We sell hand tools to the plumbing, heating and refrigeration trades.
Fitters want one hand-held pipe cutter, the kind whose cutting wheel is rolled round the tube, for everything from small copper tube to 3 inch plastic pipe.

1. Volume is 4,000 a year. Works cost is at most €45 each, with tooling spread over five years.
2. It cuts copper, aluminium, thin steel and plastic tube from 10 to 90 mm outside diameter (3 inch pipe measures 88.9 mm), with plastic walls up to 6 mm.
3. It goes from the largest size to the smallest, or back, in under 3 seconds without tools. Closing it onto the tube takes at most 50 N. Releasing it takes at most 20 N, and it then opens fully however it is held.
4. While cutting, the wheel can be fed in steps of 0.5 mm or less, and the setting stays put as the tool is swung.
5. The first score closes on itself, on the largest pipe too.
6. Cutting presses the wheel with up to 1 kN. A heavy hand reaches 1.8 kN, and nothing may stay bent after that.
7. It can remove an old flare that stands 2 mm proud of the tube, losing no more than 5 mm of sound tube.
8. Closed, it fits a case bay of 300 x 120 x 50 mm. It weighs at most 1.4 kg.
9. A worn cutting wheel can be changed on site without tools.
10. It is used on wet, dusty sites and gets a wipe and some oil now and then.
11. We have sawing, turning, milling, grinding, laser cutting, presswork, welding and assembly in house. Our regular suppliers do forgings, sand, gravity and pressure castings, plastic mouldings, sintered parts, springs, heat treatment, plating and powder coating.

## Design

## One hook for 10 and 90 mm

I measure y forward from the frame's rear end along the feed axis, and x from that axis toward the frame's back. The tube lies in a hook, and the wheel presses it from the opposite side.

I size for 2 kN of thrust, a tenth above the heavy hand. A 90 mm tube has its near face at y = 99.7, and a 10 mm tube at y = 188.8. The wheel's edge therefore travels 100 mm, from y = 94 to y = 194. That clears the large tube by 5.7 mm and reaches past the middle of the small one.

| Question | Chosen | Rejected, and why |
|---|---|---|
| What moves | the wheel, on a bar 18 mm wide | the rollers: their group is 75 mm wide, and so would the slide be |
| Tube support | four rollers in a V | two 45 mm rollers at the same 53 mm spacing: a 10 mm tube wedges them at 74.5°, so each takes 1 kN / cos 74.5° = 3.7 kN |
| Setting the size | fine screw with a nut that lifts off | plain 1.5 mm screw: 67 turns for 100 mm; a 6 mm lead: still 17 turns, and 1.5 mm per quarter turn |
| Frame | aluminium casting | ductile iron: even at two thirds of the section the tool weighs some 1.6 kg; milled plate: 2.6 kg of stock for a frame of about 0.55 kg, which the cost aim rules out |

## Four rollers that share the range

Two 14.5 mm rollers stand 7.5 mm each side of the axis, and two 22 mm rollers 26.5 mm each side. Tube up to about 41 mm lies on the inner pair, and larger tube on the outer pair. The worst roller load comes just after the changeover: 1 kN / cos 56.6° = 1.8 kN. Each roller turns on a 4 mm dowel held in about 7 mm of frame on both sides, so the holes bear 1,800 / (2 x 7 x 4) = 32 MPa on average.

Every roller has a groove 5 mm wide that starts 3 mm from the wheel's plane. It takes the flare and is 2.75 mm deep on the small rollers.

## The C-frame in bending

A 2 mm flare on 90 mm tube reaches 47 mm from the tube's axis. A throat shaped for the bare tube would stand at 46.7 mm beside the rollers and foul it, so the throat is opened to keep 48 mm wherever the flare passes. Its wall swings out about the small rollers' pins, whose holes lose no metal.

The spine stands clear of that flare, so its middle is 56.5 mm from the thrust. That gives 2 kN x 56.5 mm = 113 N·m on a section of about 38 x 16 mm: 70 MPa in bending, 73 MPa with the tension added. Beside the rollers, the pocket's two cheeks of about 7 x 24 mm would carry 2 kN x 43.5 mm = 87 N·m at 65 MPa even without the wall behind them. A356 in the T6 temper yields at about 210 MPa.

Gravity die casting suits 4,000 a year and gives metal sound enough for T6. Ordinary pressure casting traps gas that blisters in that treatment. The die asks for 2° of draft and a sand core for the roller pocket.

## A bar that cannot twist

A twisted wheel cuts a spiral. The bar is therefore rectangular and runs between the channel's floor, two cheeks and a filler block on top, with 0.1 mm of play. The nut's side force presses the bar flat on the floor during cutting. Raised ends on the bar meet the block's ends and stop the travel both ways.

## One thread for fast and fine

The screw is Tr 10 x 1.5, so a quarter turn feeds 0.375 mm. Its lead angle is 3°, and greased steel holds that without slipping.

The nut is a lever on a pin fixed to the frame, with ten teeth on one side of the screw. Pushing the knob makes the flanks lift the teeth, and the thread clicks past. Pressing the lever's tail lifts the teeth clear, and a return spring opens the tool.

The pivot lies 6.4 mm outside the tooth line and behind the teeth. Thrust pulls the nose inward with an arm of 6.4 mm, while the 15° flanks push it out with at most 0.27 x 18.5 = 5.0 mm. Every tooth therefore draws itself in. The price is that the lever cannot be lifted under load, so the user first backs off the knob.

The teeth bear on about 10 x 7.4 x 0.65 = 48 mm², or 21 MPa at 1 kN.

An 8 mm ball carries the thrust from the screw's cupped tip to the end of the bar's bore. The drill's own 118° point forms that seat.

## Getting the wheel out by hand

The 30 mm wheel stands 8 mm beyond its fork, enough for a 6 mm wall. Its pin has a head on one side and a sprung ball on the other. A push from below brings it out. Cutting loads the pin only crosswise, so a detent is enough.

## Materials and processes

| Piece | Material | Process |
|---|---|---|
| Frame | aluminium A356 | gravity die cast, T6, channel milled, holes reamed, powder coated |
| Rollers | 100Cr6 | turned, hardened, ground outside, blackened |
| Sliding bar | C45 | drawn flat, milled and drilled; ball seat hardened |
| Filler block | 11SMnPb30 | sawn, milled, reamed |
| Release nut | 42CrMo4 | laser cut, thread cut on the lathe, hardened, zinc plated |
| Feed screw | 42CrMo4 | turned, induction hardened, ground |
| Knob | aluminium A380 | pressure die cast, bore drilled |
| Cutter wheel | tool steel O1 | turned, hardened, ground |
| Wheel pin | 42CrMo4 | turned, journal hardened and ground, ball staked in |
| Springs | spring steel | coiled by the supplier |

Dowels, balls, the spring pin, the grooved pin and the M3 screw are bought to standard.

## Assembly from the open side

1. Put the rollers in the pocket and press in their dowels.
2. Pin the return spring to the bar. Add the greased ball, then the screw with its knob, and drive in the retaining pin.
3. Lay the slide in the channel and anchor the spring's rear loop with the M3 screw.
4. Add the block, nut spring and nut, then press in the two block pins.
5. Set the wheel in the fork and push its pin home.

## Check against the brief

| Need | Verdict |
|---|---|
| 1 Cost | Not costed. The cast frame, laser-cut nut, drawn bar and standard pins serve it, but pieces, work and tooling over 20,000 tools have still to be added up |
| 2 Tube 10 to 90 mm, 6 mm wall | Reach met: 92 mm mouth, 8 mm of free wheel. Cutting each material is to be tested |
| 3 Quick setting and hand forces | To be tested. Estimates: 24 to 40 N to close, up to 15 N to release once the knob is backed off; I have yet to ask the buyer whether that step is allowed. Open, the spring pulls 4.8 N against a slide of 3.8 N, so opening upward has little in hand: 1 N for friction, which must be worked out and the spring strengthened to suit |
| 4 Feed | Steps met: 0.375 mm per quarter turn. Holding the setting is to be tested |
| 5 Score closes | To be tested. Thrust seats the wheel square on its pin, but the play of wheel and pin could steer it up to 3 mm per turn on 90 mm pipe, so both fits must be tightened first |
| 6 1.8 kN | To be tested. The spine has ample margin; the pin holes do not (below), and the nut's pivot needs changing before the test |
| 7 Flares | Met: at most 3.7 mm lost, with all end play on one side. On 90 mm tube a 2 mm flare measures 90 + 2 x 2 = 94 mm, and the throat clears 96 mm. The flare comes in along the rollers' grooves, where the mouth is over 100 mm wide |
| 8 Size and mass | Met: 268 x 105 x 42 mm, about 1.2 kg |
| 9 Wheel change | To be tested. Estimate: 17 to 45 N to push the pin out |
| 10 Wet and dust | To be tested. The blackened steel depends on its oil |

Weak spots that stay open:
- The hook's strength depends on the T6 treatment, so each batch needs a hardness test. The small rollers' pin holes reach an estimated 160 MPa at 2 kN.
- The inner edges of the nut's pivot holes have no margin at 2 kN and may bed in. They need steel bushes or a thicker pin.
- Nothing limits the knob's torque. A hand that forces it well past the brief's 1.8 kN can spring the hook.
- The opening stop has no buffer. A free release from closed puts (4.8 + 24) / 2 N x 0.1 m = 1.4 J into it. A buffer has to be added.
- The block has only 2.85 mm of metal between its pin bores and its underside. More would mean moving the pivot. Its strength under the opening blow is still to be calculated.
- On small tube the return spring lies bare behind the bar. The dust test must include it there, and a cover follows if grit jams it.

design.py (build123d, millimetres) builds the pieces and their assembly, and ends with product, the parts list, where each made piece names the folder of its shop programs. Its other words: bodies: what moves as one, the first standing still; joins: how the copies of a body hold; joints: a tree, each at 0 in the pose drawn; after: joints that move first; holds_by: the pair that keeps a setting, or hand, or load; stops: copies that meet at the end of a range; followers: pushed along until they touch; springs: their two ends; order: each copy with the way it comes from, and how far; show: about six seconds of the product at work; stands: false if it is held, hung or bolted down; set: formed after fitting; comes_out: pulls right out; yearly: how many are made in a year; spec: the ratings, loads, sizes and flows of such a product; aside: pushed off its place meanwhile.

FILE: design.py
"""Quick-release tubing cutter for tube of 10 to 90 mm.

Y runs along the feed screw toward the hook, from the frame's rear end. The frame's back is at +X and
the release lever at -X. The pieces are built about the wheel's plane, z = 0.
"""

import math

from build123d import *


def tan(degrees):
    return math.tan(math.radians(degrees))


def sin(degrees):
    return math.sin(math.radians(degrees))


EDGE = 0.5  # chamfers

# Frame; outlines are corners (x, y, radius). The throat clears a 2 mm flare on tube of 90 mm outside diameter (3 inch pipe: 88.9).
CHEEK_X, BACK_X, SPINE_X, THROAT_X, TIP_X = -20, 20.5, 65, 48, -39.5
FRAME_OUTLINE = [(BACK_X, 0, 0), (BACK_X, 57, 20), (SPINE_X, 104, 25), (SPINE_X, 184, 25), (39, 211.5, 45), (-4, 223.5, 70), (TIP_X, 211, 0),
                 (TIP_X, 187.5, 8), (-30, 179.5, 8), (-0.5, 203.6, 14.5), (THROAT_X, 168.5, 30), (THROAT_X, 124, 35), (CHEEK_X, 59, 3), (CHEEK_X, 0, 2.5)]
FRAME_HALF = 15.5  # half the thickness at the rear end
FRAME_TAPER = 1.4  # each side thickens toward the hook
FRAME_DRAFT = 2
BACK_R, EDGE_R = 5, 1.5
PANEL, PANEL_DEEP = [(-3, 6, 2), (12, 6, 2), (12, 61, 4), (-3, 61, 4)], 0.5  # sunk name panel
POCKET = [(-50, 201.5, 0), (-1, 214.5, 40), (32, 206, 13), (47, 196, 11), (24, 166.5, 0), (-50, 166.5, 0)]
POCKET_W, POCKET_R = 26, 1.5
CHANNEL_END = 105  # the guide channel runs out into the throat
RELIEF_Y, RELIEF_W, RELIEF_R = 69, 25, 6.2  # room for the wheel pin when open
GROOVE_Y, GROOVE_W, GROOVE_X, GROOVE_R = 2, 11.5, 18, 4.2  # room for the return spring and the wheel
PLAY = 0.1  # of bar and block in the channel

# Rollers and pins
PIN_PLAY, TIGHT, M6 = 0.1, 0.01, 0.008  # bores over, and the frame's holes under, the nominal size; the middle of the dowels' m6
DOWEL_D, ROLLER_PIN_L, BLOCK_PIN_L = 4, 40, 32
ROLLER_L, LARGE_D, SMALL_D = POCKET_W - 1, 22, 14.5
LARGE_AT = [(side * 26.5, 194) for side in (-1, 1)]
SMALL_AT = [(side * 7.5, 203.5) for side in (-1, 1)]
FLARE_Z, FLARE_W, FLARE_R = 5.5, 5, 0.8  # groove for a tube's flare
LARGE_NECK, SMALL_NECK = 14, 9
RING_Z, RING_R = -4.5, 0.5  # narrow groove of the large rollers

# Sliding bar, as it stands 40 mm from fully open
BAR_W, BAR_FLOOR, BAR_TOP, BAR_RAISED, BAR_R = 18, 7, -6, -8, 1
BAR_REAR, BOSS_Y, SHOULDER_Y, WHEEL_Y = -75, -59, 95.5, 119
TROUGH_D, TROUGH_FROM, TROUGH_TO = 10, -40, 82  # between the centres of its round ends
FORK_Y, FORK_GAP, FORK_R, RUNOUT_Y, RUNOUT_X = 102.5, 7, 3.2, 97.5, -3
EAR_W, EAR_R, NOSE_R = 15, 7, 6
STEP_Y, BAR_NOSE = WHEEL_Y - 6, WHEEL_Y + EAR_R  # the upper ear's step clears the wheel pin's head all round
LEAD_IN, CATCH_Z = 0.5, -6.5  # the detent ball goes in by a chamfer, and catches behind the lower ear's square edge
THRUST_Y, POINT = 91, 118  # the screw's bore ends in the drill's point, the thrust ball's seat
POINT_Y = THRUST_Y + TROUGH_D / 2 / tan(POINT / 2)

# Wheel and its pin
WHEEL_D, BLADE_T, BEVEL_D, EDGE_LAND = 30, 3, 18, 0.1
HUB_D, HUB_W, HUB_R = 14, 6.85, 0.8
AXLE_D, AXLE_PLAY, AXLE_L, HEAD_D, HEAD_H = 8, 0.05, 19.5, 11, 2.5
UNDERCUT_D, UNDERCUT_W = 7.5, 1  # grinding relief under the head
DETENT_BALL, DETENT_BORE, DETENT_MOUTH, DETENT_FLOOR = 4, 4.1, 3.55, -2.4  # ball and spring behind a staked lip
DETENT_Z, DETENT_OUT, DETENT_SINKS = EAR_W / 2 - CATCH_Z + 2.2, 3, 1.05  # the ball's centre from the head and from the pin's axis; its travel

# Feed screw, trapezoidal thread Tr 10 x 1.5 (ISO 2904), right hand
PITCH, THREAD_D, THREAD_DEEP, ROOT_FLAT, FLANK = 1.5, 9.9, 0.85, 0.55, 15
CREST_FLAT = PITCH - ROOT_FLAT - 2 * THREAD_DEEP * tan(FLANK)
NECK_D, NECK_L, THREAD_FROM, THREAD_START = 8, 3, -42, -44
BALL_D, CUP, CUP_D, CENTRE_D, TIP_D = 8, 90, 6.6, 2.5, 7.8  # the thrust ball's cup, with a centre hole in its bottom
BALL_Y = POINT_Y - BALL_D / 2 / sin(POINT / 2)
CUP_Y = BALL_Y - BALL_D / 2 / sin(CUP / 2)
TIP_Y, CENTRE_Y = (CUP_Y + d / 2 / tan(CUP / 2) for d in (CUP_D, CENTRE_D))
THREAD_TO, CENTRE_END = TIP_Y - (THREAD_D - TIP_D) / 2, CENTRE_Y - CENTRE_D / 2 / tan(30)
KEEP_Y, KEEP_OFF, KEEP_D, KEEP_W = -67, 5.3, 7.4, 4  # retaining pin in a groove and a through hole
SMALL_PIN_D, KEEP_PIN_L = 3, 12

# Knob
KNOB_Y, KNOB_L, KNOB_D, KNOB_BODY_D, KNOB_MOUTH_D = -94, 28, 42, 40, 36
BAND_W, FLUTES, FLUTE_D, OUTER_DRAFT, INNER_DRAFT = 2.5, 12, 5, 1.5, 3
WEB_T, KNOB_HUB_D, KNOB_HUB_L, KNOB_BORE = 2.5, 12, 17.5, 8
SPOKES, SPOKE_T = 6, 1.6
KNURL_L, KNURL_Y = KNOB_HUB_L + 1, KNOB_Y + KNOB_HUB_L
KNURL_D = KNOB_BORE + 0.03  # as turned; the knurl raises its crests some 0.3 more and is drawn plain

# Filler block
BLOCK_W, BLOCK_H, BLOCK_REAR, BLOCK_FRONT = 20, 12, 1, 55.5
BLOCK_UNDER = BAR_TOP - PLAY
BLOCK_TOP = BLOCK_UNDER - BLOCK_H
PIVOT, FRONT_PIN = (-11, 24), (-11, 50.5)
BLOCK_BORE = DOWEL_D + 0.1  # the block lies on the frame's ledges, and its pins keep it there
SLOT_W, SLOT_Y, SLOT_R = 8.5, 45.5, 2.6
BRIDGE_X, BRIDGE_Y = -12, 12.5  # seat of the nut spring and stop of the lever

# Release nut; thrust draws every tooth into mesh, until the roots of its thread lie on the screw's crests
NUT_W, NOSE_Y, NOSE_TOP, NOSE_UNDER, TAIL_Y, TAIL_UNDER = 8, 42.5, -16, -5.4, 2, -15
NUT_OUTLINE = [(NOSE_UNDER, 23, 0), (-8, 18, 3), (TAIL_UNDER, 15, 2), (TAIL_UNDER, TAIL_Y, 0), (-22, TAIL_Y, 1.5),
               (-24.5, 15, 3), (NOSE_TOP, 28, 6), (NOSE_TOP, NOSE_Y, 1), (NOSE_UNDER, NOSE_Y, 0)]
TEETH, NUT_MINOR, NUT_MAJOR, BACKLASH = 10, 8.4, THREAD_D + 0.02, 0.35
PAD_X, PAD_W, RIM_X = -2.4, 7.4, -3.3  # the thread runs out on a rim at each side
SADDLE_D, SADDLE_X, SADDLE_TILT = 12, -4.7, 5  # the teeth grow toward the nose, so that all lift clear together
PAD_FROM, GAP_FLAT = NOSE_Y - TEETH * PITCH, CREST_FLAT + BACKLASH
GAP_START = THREAD_START + PITCH * ((PAD_FROM - THREAD_START) // PITCH - 0.5) - BACKLASH / 2 + 0.02  # in mesh with the screw

# Springs and their seats
SEAT_Y, SEAT_D, SEAT_LOW, SEAT_HIGH = 7.5, 6, -8.5, -19.5
NUT_SPRING_D, NUT_SPRING_WIRE = 5, 0.5
DETENT_SPRING_D, DETENT_WIRE = 3.8, 0.45
DETENT_TOP = DETENT_OUT - math.sqrt(DETENT_BALL ** 2 - (DETENT_SPRING_D - 2 * DETENT_WIRE) ** 2) / 2
RETURN_D, RETURN_WIRE, RETURN_X, RETURN_LOOP = 10.5, 0.9, 12.5, 5.2  # its ends are coned down to small, closed loops
FRAME_ANCHOR_Y, FRAME_ANCHOR_Z, ANCHOR_BORE = 5.5, -11.5, 6  # an M3 screw, sunk in the underside
BAR_ANCHOR_Y, BAR_ANCHOR_L, BAR_ANCHOR_IN = FORK_Y - 1.5 * SMALL_PIN_D, 12, 5
HOOK = (SMALL_PIN_D + RETURN_WIRE) / 2  # the loops reach round their pins
RETURN_FROM, RETURN_TO = FRAME_ANCHOR_Y - HOOK, BAR_ANCHOR_Y + HOOK

# Travel
OPEN, CLOSED = BLOCK_FRONT - SHOULDER_Y, BLOCK_REAR - BOSS_Y
TAIL_ARM = (PIVOT[0] - TAIL_UNDER, PIVOT[1] - TAIL_Y)
RELEASE = math.degrees(math.atan2(*TAIL_ARM) + math.asin((BRIDGE_X - PIVOT[0]) / math.hypot(*TAIL_ARM)))
AXIS_Z = KNOB_D / 2

LOW = (Align.CENTER, Align.CENTER, Align.MIN)


def outline(corners):
    """A face from corners (x, y, radius)."""
    with BuildSketch() as sketch:
        Polygon(*[corner[:2] for corner in corners], align=None)
        for x, y, radius in corners:
            if radius:
                fillet(sketch.vertices().sort_by_distance((x, y, 0))[0], radius)
    return sketch.sketch


def turned(points):
    """A solid of revolution about Z from points (radius, z)."""
    with BuildPart() as part:
        with BuildSketch(Plane.XZ):
            Polygon(*points, align=None)
        revolve(axis=Axis.Z)
    return part.part


def slab(x0, x1, y0, y1, width, radius=0):
    """A box about z = 0, with the corners that an end mill along X leaves."""
    with BuildPart() as box:
        with Locations(((x0 + x1) / 2, (y0 + y1) / 2)):
            Box(x1 - x0, y1 - y0, width)
        if radius:
            fillet(box.edges().filter_by(Axis.X), radius)
    return box.part


def thread_groove(bottom, mouth, flat, start, end):
    """A right-handed groove along Z, flat wide at the radius bottom, and open toward the radius mouth."""
    half = flat / 2 + abs(mouth - bottom) * tan(FLANK)
    with BuildPart() as groove:
        with BuildSketch(Plane.XZ):
            with Locations((0, start)):
                Polygon((bottom, -flat / 2), (mouth, -half), (mouth, half), (bottom, flat / 2), align=None)
        turn = Edge.make_helix(PITCH, PITCH, bottom)
        sweep(path=Wire([Pos(Z=start + k * PITCH) * turn for k in range(math.ceil((end - start) / PITCH))]), is_frenet=True)
    return groove.part


def frame_casting():
    side = Plane((0, 0, FRAME_HALF), x_dir=(1, 0, 0), z_dir=(0, -tan(FRAME_TAPER), 1))
    with BuildPart() as casting:
        extrude(outline(FRAME_OUTLINE), amount=2 * FRAME_HALF, taper=FRAME_DRAFT)
        split(bisect_by=side, keep=Keep.BOTTOM)
        for end, radius in ((-1, BACK_R), (0, EDGE_R)):  # along the back, then round the throat
            fillet(casting.faces().sort_by(SortBy.AREA)[-2].edges().sort_by(Axis.X)[end], radius)
        extrude(side.offset(-PANEL_DEEP) * outline(PANEL), amount=2 * PANEL_DEEP, taper=-30, mode=Mode.SUBTRACT)
        mirror(about=Plane.XY)
    return casting.part


def roller_pocket():
    with BuildPart() as pocket:
        extrude(outline(POCKET), amount=POCKET_W / 2, both=True)
        fillet(pocket.edges().filter_by(Plane.XY), POCKET_R)
    return pocket.part


def make_frame():
    over = CHEEK_X - 1
    with BuildPart() as frame:
        add(frame_casting())
        add(roller_pocket(), mode=Mode.SUBTRACT)
        add(slab(over, BAR_FLOOR, -1, CHANNEL_END, BAR_W + PLAY), mode=Mode.SUBTRACT)
        add(slab(over, BLOCK_UNDER, -1, CHANNEL_END, BLOCK_W + PLAY), mode=Mode.SUBTRACT)  # ledges for the block
        add(slab(over, BAR_FLOOR, RELIEF_Y, CHANNEL_END, RELIEF_W, RELIEF_R), mode=Mode.SUBTRACT)
        add(slab(over, GROOVE_X, GROOVE_Y, CHANNEL_END, GROOVE_W, GROOVE_R), mode=Mode.SUBTRACT)
        with Locations(*LARGE_AT, *SMALL_AT, PIVOT, FRONT_PIN):
            Hole((DOWEL_D - TIGHT) / 2)
        with Locations(Pos(RETURN_X, FRAME_ANCHOR_Y, FRAME_ANCHOR_Z) * Rot(X=180)):
            Hole(SMALL_PIN_D / 2, -FRAME_ANCHOR_Z)
            Cylinder(ANCHOR_BORE / 2, FRAME_HALF, align=LOW, mode=Mode.SUBTRACT)
    return frame.part


def make_sliding_bar():
    with BuildPart() as bar:
        add(slab(BAR_RAISED, BAR_FLOOR, BAR_REAR, BAR_NOSE, BAR_W))
        fillet(bar.edges().filter_by(Axis.Y), BAR_R)
        side = [(BAR_FLOOR, BAR_REAR, 0), (BAR_FLOOR, BAR_NOSE, NOSE_R), (BAR_RAISED, BAR_NOSE, NOSE_R), (BAR_RAISED, BAR_REAR, 0)]
        extrude(outline(side), amount=BAR_W, both=True, mode=Mode.INTERSECT)
        add(slab(BAR_RAISED, BAR_TOP, BOSS_Y, SHOULDER_Y, BAR_W), mode=Mode.SUBTRACT)  # its ends stop on the block
        add(slab(BAR_RAISED, RUNOUT_X, RUNOUT_Y, BAR_NOSE, FORK_GAP, FORK_R), mode=Mode.SUBTRACT)
        fork = slab(BAR_RAISED, BAR_FLOOR, FORK_Y, BAR_NOSE + FORK_GAP, FORK_GAP, FORK_R)
        step = slab(BAR_RAISED, BAR_FLOOR, STEP_Y, BAR_NOSE + FORK_GAP, FORK_GAP)
        add(fork, mode=Mode.SUBTRACT)
        add(Pos(Z=(EAR_W + FORK_GAP) / 2) * step, mode=Mode.SUBTRACT)
        add(Pos(Z=CATCH_Z - FORK_GAP / 2) * fork, mode=Mode.SUBTRACT)  # room for the detent
        with BuildSketch(Plane.YZ) as trough:
            SlotCenterPoint(((TROUGH_FROM + TROUGH_TO) / 2, 0), (TROUGH_TO, 0), TROUGH_D)
        extrude(amount=BAR_RAISED, mode=Mode.SUBTRACT)
        revolve(split(trough.sketch, Plane.XY, mode=Mode.PRIVATE), Axis.Y, mode=Mode.SUBTRACT)
        bore = [(0, BAR_REAR), (TROUGH_D / 2, BAR_REAR), (TROUGH_D / 2, THRUST_Y), (0, POINT_Y)]
        add(Rot(X=-90) * turned(bore), mode=Mode.SUBTRACT)
        with Locations((0, WHEEL_Y, EAR_W / 2)):
            CounterSinkHole(AXLE_D / 2, AXLE_D / 2 + LEAD_IN, counter_sink_angle=90)
        with Locations(Pos(BAR_FLOOR, KEEP_Y, -KEEP_OFF) * Rot(Y=90)):
            Hole(SMALL_PIN_D / 2)
        with Locations(Pos(BAR_FLOOR, BAR_ANCHOR_Y) * Rot(Y=90)):
            Hole(SMALL_PIN_D / 2, BAR_ANCHOR_IN)  # the pin seats on its bottom
    return bar.part


def make_feed_screw():
    """Along Z, with the places that it has on the product's Y."""
    rear, neck, keep = KNURL_Y - KNURL_L, THREAD_FROM - NECK_L, KEEP_Y - KEEP_W / 2
    r = THREAD_D / 2
    with BuildPart() as screw:
        add(turned([(0, rear), (KNURL_D / 2 - EDGE, rear), (KNURL_D / 2, rear + EDGE), (KNURL_D / 2, KNURL_Y), (r, KNURL_Y),
                    (r, keep), (KEEP_D / 2, keep), (KEEP_D / 2, keep + KEEP_W), (r, keep + KEEP_W),
                    (r, neck - EDGE), (r - EDGE, neck), (NECK_D / 2, neck), (NECK_D / 2, THREAD_FROM), (r, THREAD_FROM),
                    (r, THREAD_TO), (TIP_D / 2, TIP_Y), (CUP_D / 2, TIP_Y), (CENTRE_D / 2, CENTRE_Y), (0, CENTRE_END)]))
        add(thread_groove(r - THREAD_DEEP, r + 0.1, ROOT_FLAT, THREAD_START, TIP_Y), mode=Mode.SUBTRACT)
    return screw.part


def knob_hollow(face):
    """A drafted pocket that rises from the face toward the knob's web."""
    with BuildPart() as hollow:
        extrude(face, amount=(KNOB_L - WEB_T) / 2, taper=INNER_DRAFT)
        fillet(hollow.edges().group_by(Axis.Z)[-1], 0.8)
    return Pos(Z=-KNOB_L / 2) * hollow.part


def knob_casting():
    """Its hub points to +Z; the band lies on the parting plane."""
    half = KNOB_L / 2
    with BuildSketch() as mouth:
        Circle(KNOB_MOUTH_D / 2)
    with BuildSketch() as sectors:  # between the spokes
        Circle(KNOB_MOUTH_D / 2)
        Circle(KNOB_HUB_D / 2 + 1, mode=Mode.SUBTRACT)
        with PolarLocations(0, SPOKES // 2, angular_range=180):
            Rectangle(KNOB_D, SPOKE_T, mode=Mode.SUBTRACT)
        fillet(sectors.vertices(), 2)
    with BuildPart() as knob:
        Cone(KNOB_BODY_D / 2, KNOB_BODY_D / 2 - half * tan(OUTER_DRAFT), half, align=LOW)
        fillet(knob.edges().sort_by(Axis.Z)[-1], 0.6)
        with PolarLocations((KNOB_D - FLUTE_D) / 2 - 0.1, FLUTES):
            Cone(FLUTE_D / 2, FLUTE_D / 2 - half * tan(OUTER_DRAFT), half - 1, align=LOW)
        Cylinder(KNOB_D / 2, BAND_W / 2, align=LOW)
        mirror(about=Plane.XY)
        add(knob_hollow(mouth.face()), mode=Mode.SUBTRACT)
        add([Rot(X=180) * knob_hollow(sector) for sector in sectors.faces()], mode=Mode.SUBTRACT)
        Cone(KNOB_HUB_D / 2 + 0.5, KNOB_HUB_D / 2, KNOB_HUB_L, align=LOW)
    return knob.part


def make_knob():
    with BuildPart() as knob:
        add(knob_casting())
        Hole(KNOB_BORE / 2)
    return knob.part


def make_filler_block():
    with BuildPart() as block:
        add(slab(BLOCK_TOP, BLOCK_UNDER, BLOCK_REAR, BLOCK_FRONT, BLOCK_W))
        add(slab(BLOCK_TOP, BRIDGE_X, -SLOT_W, SLOT_Y, SLOT_W, SLOT_R), mode=Mode.SUBTRACT)
        add(slab(BLOCK_TOP, BLOCK_UNDER, BRIDGE_Y, SLOT_Y, SLOT_W, SLOT_R), mode=Mode.SUBTRACT)
        with Locations(Pos(BRIDGE_X, SEAT_Y) * Rot(Y=-90)):
            Hole(SEAT_D / 2, SEAT_LOW - BRIDGE_X)
        with Locations(PIVOT, FRONT_PIN):
            Hole(BLOCK_BORE / 2)
    return block.part


def make_release_nut():
    with BuildPart() as nut:
        extrude(outline(NUT_OUTLINE), amount=NUT_W / 2, both=True)
        add([slab(NOSE_UNDER, x, PAD_FROM, NOSE_Y, width) for x, width in ((RIM_X, NUT_W), (PAD_X, PAD_W))])
        with Locations(Pos(SADDLE_X + SADDLE_D / 2, PAD_FROM) * Rot(Z=-SADDLE_TILT) * Rot(X=90)):
            Hole(SADDLE_D / 2)
        with Locations(Rot(X=90)):
            Hole(NUT_MINOR / 2)
        add(Rot(X=-90) * thread_groove(NUT_MAJOR / 2, NUT_MINOR / 2 - 0.1, GAP_FLAT, GAP_START, NOSE_Y + PITCH), mode=Mode.SUBTRACT)
        with Locations(Pos(TAIL_UNDER, SEAT_Y) * Rot(Y=90)):
            Hole(SEAT_D / 2, TAIL_UNDER - SEAT_HIGH)
        fillet(nut.faces().sort_by_distance((SEAT_HIGH, SEAT_Y, 0))[0].edges(), EDGE)
        with Locations(PIVOT):
            Hole((DOWEL_D + PIN_PLAY) / 2)
    return nut.part


def make_cutter_wheel():
    half = [(AXLE_D / 2, HUB_W / 2, 0), (HUB_D / 2, HUB_W / 2, 0), (HUB_D / 2, BLADE_T / 2, HUB_R), (BEVEL_D / 2, BLADE_T / 2, 0), (WHEEL_D / 2, EDGE_LAND / 2, 0)]
    with BuildPart() as wheel:
        with BuildSketch(Plane.XZ):
            add(outline(half + [(r, -z, radius) for r, z, radius in reversed(half)]))
        revolve(axis=Axis.Z)
    return wheel.part


def wheel_pin_blank():
    """The head's underside lies on z = 0."""
    r = (AXLE_D - AXLE_PLAY) / 2
    with BuildPart() as pin:
        add(turned([(0, HEAD_H), (HEAD_D / 2 - EDGE, HEAD_H), (HEAD_D / 2, HEAD_H - EDGE), (HEAD_D / 2, 0), (UNDERCUT_D / 2, 0),
                    (UNDERCUT_D / 2, -UNDERCUT_W), (r, -UNDERCUT_W), (r, EDGE - AXLE_L), (r - EDGE, -AXLE_L), (0, -AXLE_L)]))
        with Locations(Pos(0, r, -DETENT_Z) * Rot(X=-90)):
            Hole(DETENT_BORE / 2, r - DETENT_FLOOR)
    return pin.part


def make_wheel_pin():
    with BuildPart() as lip:
        with Locations((0, 0, -DETENT_Z)):
            Cylinder((AXLE_D - AXLE_PLAY) / 2, DETENT_BORE + EDGE)
            Cylinder(DETENT_MOUTH / 2, AXLE_D, rotation=(90, 0, 0), mode=Mode.SUBTRACT)
        with Locations(Pos(0, DETENT_OUT, -DETENT_Z) * Rot(X=90)):
            Sphere(DETENT_BALL / 2, mode=Mode.SUBTRACT)  # the staked lip closes on the ball
        split(bisect_by=Plane.ZX.offset(DETENT_OUT + EDGE))
    with BuildPart() as pin:
        add([wheel_pin_blank(), lip.part])
    return pin.part


def roller(diameter, neck):
    with BuildPart() as part:
        Cylinder(diameter / 2, ROLLER_L)
        chamfer(part.edges().filter_by(GeomType.CIRCLE), EDGE)
        with BuildSketch(Plane.XZ):
            with Locations((diameter / 2 + neck / 2, FLARE_Z)):
                RectangleRounded(diameter, FLARE_W, FLARE_R)
        revolve(axis=Axis.Z, mode=Mode.SUBTRACT)
        Hole((DOWEL_D + PIN_PLAY) / 2)
    return part.part


def make_large_roller():
    with BuildPart() as part:
        add(roller(LARGE_D, LARGE_NECK))
        with Locations((0, 0, RING_Z)):
            Torus(LARGE_D / 2, RING_R, mode=Mode.SUBTRACT)
    return part.part


def make_small_roller():
    return roller(SMALL_D, SMALL_NECK)


def coil(diameter, wire, length):
    with BuildPart() as spring:
        Cylinder(diameter / 2, length, align=LOW)
        Hole(diameter / 2 - wire)
    return spring.part


def make_nut_spring():
    return coil(NUT_SPRING_D, NUT_SPRING_WIRE, SEAT_LOW - SEAT_HIGH)

def make_detent_spring():
    return coil(DETENT_SPRING_D, DETENT_WIRE, DETENT_TOP - DETENT_FLOOR)


def make_return_spring():
    return coil(RETURN_D, RETURN_WIRE, RETURN_TO - RETURN_FROM)


def make_dowel(length):
    r, half = (DOWEL_D + M6) / 2, length / 2
    return turned([(0, -half), (r - 0.3, -half), (r, 0.3 - half), (r, half - 0.8), (r - 0.2, half), (0, half)])

def make_spring_pin(length):
    with BuildPart() as pin:
        Cylinder(SMALL_PIN_D / 2, length, align=LOW)
        chamfer(pin.edges().filter_by(GeomType.CIRCLE), 0.3)
        Hole(SMALL_PIN_D / 2 - 0.6)
        Box(SMALL_PIN_D, 0.36, 2 * length, align=(Align.MIN, Align.CENTER, Align.CENTER), mode=Mode.SUBTRACT)
    return pin.part


def make_grooved_pin():
    r = SMALL_PIN_D / 2
    with BuildPart() as pin:
        add(turned([(0, -BAR_ANCHOR_L), (r - 0.35, -BAR_ANCHOR_L), (r, 0.9 - BAR_ANCHOR_L), (r, 0), (2.6, 0), (2.6, 1.8), (0, 1.8)]))
        fillet(pin.edges().sort_by(Axis.Z)[-1], 1.7)
    return pin.part


def make_anchor_screw():
    """ISO 4762 M3 x 16"""
    with BuildPart() as screw:
        add(turned([(0, -16), (1.15, -16), (1.5, -15.65), (1.5, 0), (2.75, 0), (2.75, 2.7), (2.5, 3), (0, 3)]))
        with BuildSketch(Plane.XY.offset(3)):
            RegularPolygon(1.25, 6, major_radius=False)
        extrude(amount=-1.65, mode=Mode.SUBTRACT)
    return screw.part


def make_ball(diameter):
    with BuildPart() as ball:
        Sphere(diameter / 2)
    return ball.part


if __name__ == "__main__":
    middle = Pos(Z=AXIS_Z)
    along_y, to_lever, to_back = Rot(X=-90), Rot(Y=-90), Rot(Y=90)
    large, small = make_large_roller(), make_small_roller()
    roller_pin, block_pin = make_dowel(ROLLER_PIN_L), make_dowel(BLOCK_PIN_L)
    detent = middle * Pos(0, WHEEL_Y, EAR_W / 2 - DETENT_Z) * along_y
    assembly = Compound(children=[
        middle * make_frame(),  # Frame-1
        *[middle * Pos(at) * large for at in LARGE_AT],  # Large roller
        *[middle * Pos(at) * small for at in SMALL_AT],  # Small roller
        *[middle * Pos(at) * roller_pin for at in LARGE_AT + SMALL_AT],  # Roller pin
        middle * make_filler_block(),  # Filler block-1
        *[middle * Pos(at) * block_pin for at in (PIVOT, FRONT_PIN)],  # Block pin
        middle * make_release_nut(),  # Release nut-1
        middle * Pos(SEAT_LOW, SEAT_Y) * to_lever * make_nut_spring(),  # Nut spring-1
        middle * make_sliding_bar(),  # Sliding bar-1
        middle * along_y * make_feed_screw(),  # Feed screw-1
        middle * Pos(Y=BALL_Y) * make_ball(BALL_D),  # Thrust ball-1
        middle * Pos(KEEP_PIN_L / 2, KEEP_Y, -KEEP_OFF) * to_lever * make_spring_pin(KEEP_PIN_L),  # Retaining pin-1
        middle * Pos(Y=KNOB_Y) * along_y * make_knob(),  # Knob-1
        middle * Pos(Y=WHEEL_Y) * make_cutter_wheel(),  # Cutter wheel-1
        middle * Pos(0, WHEEL_Y, EAR_W / 2) * make_wheel_pin(),  # Wheel pin-1
        detent * Pos(Z=DETENT_FLOOR) * make_detent_spring(),  # Detent spring-1
        detent * Pos(Z=DETENT_OUT) * make_ball(DETENT_BALL),  # Detent ball-1
        middle * Pos(RETURN_X, RETURN_FROM) * along_y * make_return_spring(),  # Return spring-1
        middle * Pos(RETURN_X, FRAME_ANCHOR_Y, FRAME_ANCHOR_Z) * Rot(X=180) * make_anchor_screw(),  # Frame anchor screw-1
        middle * Pos(BAR_FLOOR + BAR_ANCHOR_L - BAR_ANCHOR_IN, BAR_ANCHOR_Y) * to_back * make_grooved_pin(),  # Bar anchor pin-1
    ])

X, Y, Z = [1, 0, 0], [0, 1, 0], [0, 0, 1]
LEVER_SIDE, BACK_SIDE, KNOB_SIDE, BELOW = [-1, 0, 0], X, [0, -1, 0], [0, 0, -1]
SPRING_PIN = {"material": "spring steel", "finish": "oiled spring steel", "flexible": True}  # 3.4 across when free, drawn as fitted
DOWEL = {"material": "hardened steel, 60 HRC", "finish": "blackened steel"}
ROLLERS = {f"{size} roller-{k + 1}": at for size, places in (("Large", LARGE_AT), ("Small", SMALL_AT)) for k, at in enumerate(places)}
SPINNING = ["wheel", *map(str.lower, ROLLERS)]
DETENT_LEVEL = AXIS_Z + EAR_W / 2 - DETENT_Z
TURNS = 360 / PITCH  # degrees of the knob for 1 mm
THRUST = 2000  # newtons, the rating, at some 3 Nm on the knob; cutting takes half of it
WEDGE = {"Large": 57, "Small": 39}  # from the screw's axis to the contact of the smallest tube that each pair carries

product = {
    "name": "Quick-release tubing cutter, 10 to 90 mm",
    "yearly": 4000,
    "pieces": {
        "Frame": {"folder": "frame", "material": "aluminium A356", "finish": "#f02a44 paint"},  # cast and heat treated to A356-T6
        "Large roller": {"folder": "large_roller", "material": "bearing steel 100Cr6", "finish": "blackened steel"},
        "Small roller": {"folder": "small_roller", "material": "bearing steel 100Cr6", "finish": "blackened steel"},
        "Filler block": {"folder": "filler_block", "material": "free-cutting steel 11SMnPb30", "finish": "blackened steel"},
        "Release nut": {"folder": "release_nut", "material": "alloy steel 42CrMo4", "finish": "zinc steel"},
        "Nut spring": {"folder": "nut_spring", "material": "spring steel", "finish": "oiled spring steel"},
        "Sliding bar": {"folder": "sliding_bar", "material": "steel C45", "finish": "blackened steel"},
        "Feed screw": {"folder": "feed_screw", "material": "alloy steel 42CrMo4", "finish": "blackened steel"},
        "Knob": {"folder": "knob", "material": "aluminium A380", "finish": "aluminium"},
        "Cutter wheel": {"folder": "cutter_wheel", "material": "tool steel O1", "finish": "blackened steel"},
        "Wheel pin": {"folder": "wheel_pin", "material": "alloy steel 42CrMo4", "finish": "blackened steel", "set": True},
        "Detent spring": {"folder": "detent_spring", "material": "spring steel", "finish": "oiled spring steel"},
        "Return spring": {"folder": "return_spring", "material": "spring steel", "finish": "blackened steel"},
        "Roller pin": {"bought": "dowel pin DIN 6325 4 m6 x 40, hardened", **DOWEL, "grams": 3.9},
        "Block pin": {"bought": "dowel pin DIN 6325 4 m6 x 32, hardened", **DOWEL, "grams": 3.1},
        "Thrust ball": {"bought": "BALL 8"},
        "Retaining pin": {"bought": "slotted spring pin ISO 8752 3 x 12, heavy duty, 6.32 kN", **SPRING_PIN, "grams": 0.4},
        "Frame anchor screw": {"bought": "ISO4762 M3x16"},
        "Bar anchor pin": {"bought": "grooved pin 3 x 12, round head, steel, ISO 8746", "material": "mild steel", "finish": "zinc steel", "grams": 0.8},
        "Detent ball": {"bought": "BALL 4"},
    },
    "bodies": {
        "frame": ["Frame-1"],
        "bar": ["Sliding bar-1", "Return spring-1", "Retaining pin-1", "Bar anchor pin-1"],
        "wheel pin": ["Wheel pin-1", "Detent spring-1"],
        "detent": ["Detent ball-1"],
        "screw": ["Feed screw-1", "Knob-1", "Thrust ball-1"],
        "wheel": ["Cutter wheel-1"],
        "nut": ["Release nut-1"],
        **{copy.lower(): [copy] for copy in ROLLERS},
    },
    "joins": [
        *[[f"Roller pin-{k}", "Frame-1", "press"] for k in (1, 2, 3, 4)],
        *[[f"Block pin-{k}", "Frame-1", "press"] for k in (1, 2)],
        ["Bar anchor pin-1", "Sliding bar-1", "press"],
        ["Retaining pin-1", "Sliding bar-1", "press"],
        ["Knob-1", "Feed screw-1", "press"],
    ],
    "joints": [
        {"name": "slide", "type": "slide", "on": "frame", "moves": "bar", "at": [0, 0, AXIS_Z], "axis": Y, "range": [OPEN, CLOSED]},
        # With the lever pressed, or the knob pushed, the screw slides over the same range without turning
        {"name": "feed", "type": "screw", "on": "frame", "moves": "screw", "at": [0, (PAD_FROM + NOSE_Y) / 2, AXIS_Z], "axis": Y, "pitch": PITCH, "range": [OPEN * TURNS, CLOSED * TURNS]},
        {"name": "release", "type": "hinge", "on": "frame", "moves": "nut", "at": [*PIVOT, AXIS_Z], "axis": Z, "range": [0, RELEASE]},
        {"name": "wheel", "type": "hinge", "on": "bar", "moves": "wheel", "at": [0, WHEEL_Y, AXIS_Z], "axis": Z},
        {"name": "wheel change", "type": "slide", "on": "bar", "moves": "wheel pin", "at": [0, WHEEL_Y, AXIS_Z], "axis": Z, "range": [0, AXLE_L],
         "comes_out": True, "after": {"detent": DETENT_SINKS}, "holds_by": ["Detent ball-1", "Sliding bar-1"]},
        {"name": "detent", "type": "slide", "on": "wheel pin", "moves": "detent", "at": [0, WHEEL_Y + DETENT_OUT, DETENT_LEVEL], "axis": KNOB_SIDE, "range": [0, DETENT_SINKS]},
        *[{"name": copy.lower(), "type": "hinge", "on": "frame", "moves": copy.lower(), "at": [*at, AXIS_Z], "axis": Z} for copy, at in ROLLERS.items()],
    ],
    "followers": [{"joint": "slide", "between": ["Sliding bar-1", "Thrust ball-1"], "toward": -1}],
    "stops": [
        {"joint": "slide", "at": OPEN, "between": ["Sliding bar-1", "Filler block-1"]},
        {"joint": "slide", "at": CLOSED, "between": ["Sliding bar-1", "Filler block-1"]},
        {"joint": "release", "at": 0, "between": ["Release nut-1", "Feed screw-1"]},
        {"joint": "release", "at": RELEASE, "between": ["Release nut-1", "Filler block-1"]},
    ],
    "springs": [
        {"copy": "Nut spring-1", "from": ["frame", [SEAT_LOW, SEAT_Y, AXIS_Z]], "to": ["nut", [SEAT_HIGH, SEAT_Y, AXIS_Z]]},
        {"copy": "Detent spring-1", "from": ["wheel pin", [0, WHEEL_Y + DETENT_FLOOR, DETENT_LEVEL]], "to": ["detent", [0, WHEEL_Y + DETENT_TOP, DETENT_LEVEL]]},
        {"copy": "Return spring-1", "from": ["frame", [RETURN_X, RETURN_FROM, AXIS_Z]], "to": ["bar", [RETURN_X, RETURN_TO, AXIS_Z]]},
    ],
    "order": [
        {"group": "cutter", "steps": [
            {"put": ["Frame-1"]},
            {"put": ["Small roller-1", "Small roller-2"], "from": KNOB_SIDE, "travel": 40},
            {"put": ["Large roller-1"], "from": KNOB_SIDE, "travel": 30},
            {"put": ["Large roller-2"], "from": [-0.6, -0.8, 0], "travel": 30},
            {"put": [f"Roller pin-{k}" for k in (1, 2, 3, 4)], "from": BELOW, "travel": 40},
            {"group": "slide", "steps": [
                {"put": ["Sliding bar-1"]},
                {"put": ["Return spring-1"], "from": BACK_SIDE, "travel": 15},
                {"put": ["Bar anchor pin-1"], "from": BACK_SIDE, "travel": 16},
                {"put": ["Thrust ball-1"], "from": KNOB_SIDE, "travel": 170},  # greased, as are its seats, the trough and the thread
                {"group": "screw", "steps": [{"put": ["Feed screw-1"]}, {"put": ["Knob-1"], "from": KNOB_SIDE, "travel": 35}]},
                {"put": ["@screw"], "from": KNOB_SIDE, "travel": 170},
                {"put": ["Retaining pin-1"], "from": BACK_SIDE, "travel": 14},
            ]},
            {"put": ["@slide"], "from": LEVER_SIDE, "travel": 40},
            {"put": ["Frame anchor screw-1"], "from": BELOW, "travel": 22},  # through the return spring's rear loop, with the slide drawn back
            {"put": ["Filler block-1"], "from": LEVER_SIDE, "travel": 20},
            {"put": ["Nut spring-1"], "from": LEVER_SIDE, "travel": 15},
            {"put": ["Release nut-1"], "from": LEVER_SIDE, "travel": 20},
            {"put": ["Block pin-1", "Block pin-2"], "from": BELOW, "travel": 35},
            {"put": ["Cutter wheel-1"], "from": Y, "travel": 25},
        ]},
        {"put": ["Detent ball-1"]},
        {"put": ["Detent spring-1"], "from": KNOB_SIDE, "travel": 6},
        {"put": ["Wheel pin-1"], "from": KNOB_SIDE, "travel": 10},
        {"put": ["@cutter"], "from": BELOW, "travel": 25, "aside": {"Detent ball-1": [0, -DETENT_SINKS, 0]}},  # the ball sinks as the fork passes
    ],
    "show": [
        {"move": {"feed": 6 * 360, **{name: 360 for name in SPINNING}}, "seconds": 2, "steady": True},
        {"move": {"release": RELEASE}, "seconds": 0.4},
        {"move": {"feed": OPEN * TURNS}, "seconds": 0.8},
        {"move": {"feed": CLOSED * TURNS - 720}, "seconds": 1.4},
        {"move": {"release": 0}, "seconds": 0.4},
        {"move": {"feed": CLOSED * TURNS, **{name: 720 for name in SPINNING}}, "seconds": 1.5, "steady": True},
    ],
    "stands": False,  # held in the hand and swung round the tube
    "spec": {
        "size": [None, None, KNOB_D],
        "grams": 1200,
        "work": [{"drive": "feed", "by": "hand", "out": "slide", "travel": CLOSED - OPEN, "newtons": THRUST / 2}],
        "loads": [{"joint": "slide", "newtons": THRUST}, {"joint": "release", "newtons": 100},
                  *[{"on": f"{size} roller-{k}", "newtons": THRUST / 2 * math.hypot(1, tan(angle)), "way": [side * tan(angle), 1, 0]}
                    for size, angle in WEDGE.items() for k, side in ((1, -1), (2, 1))]],
    },
}
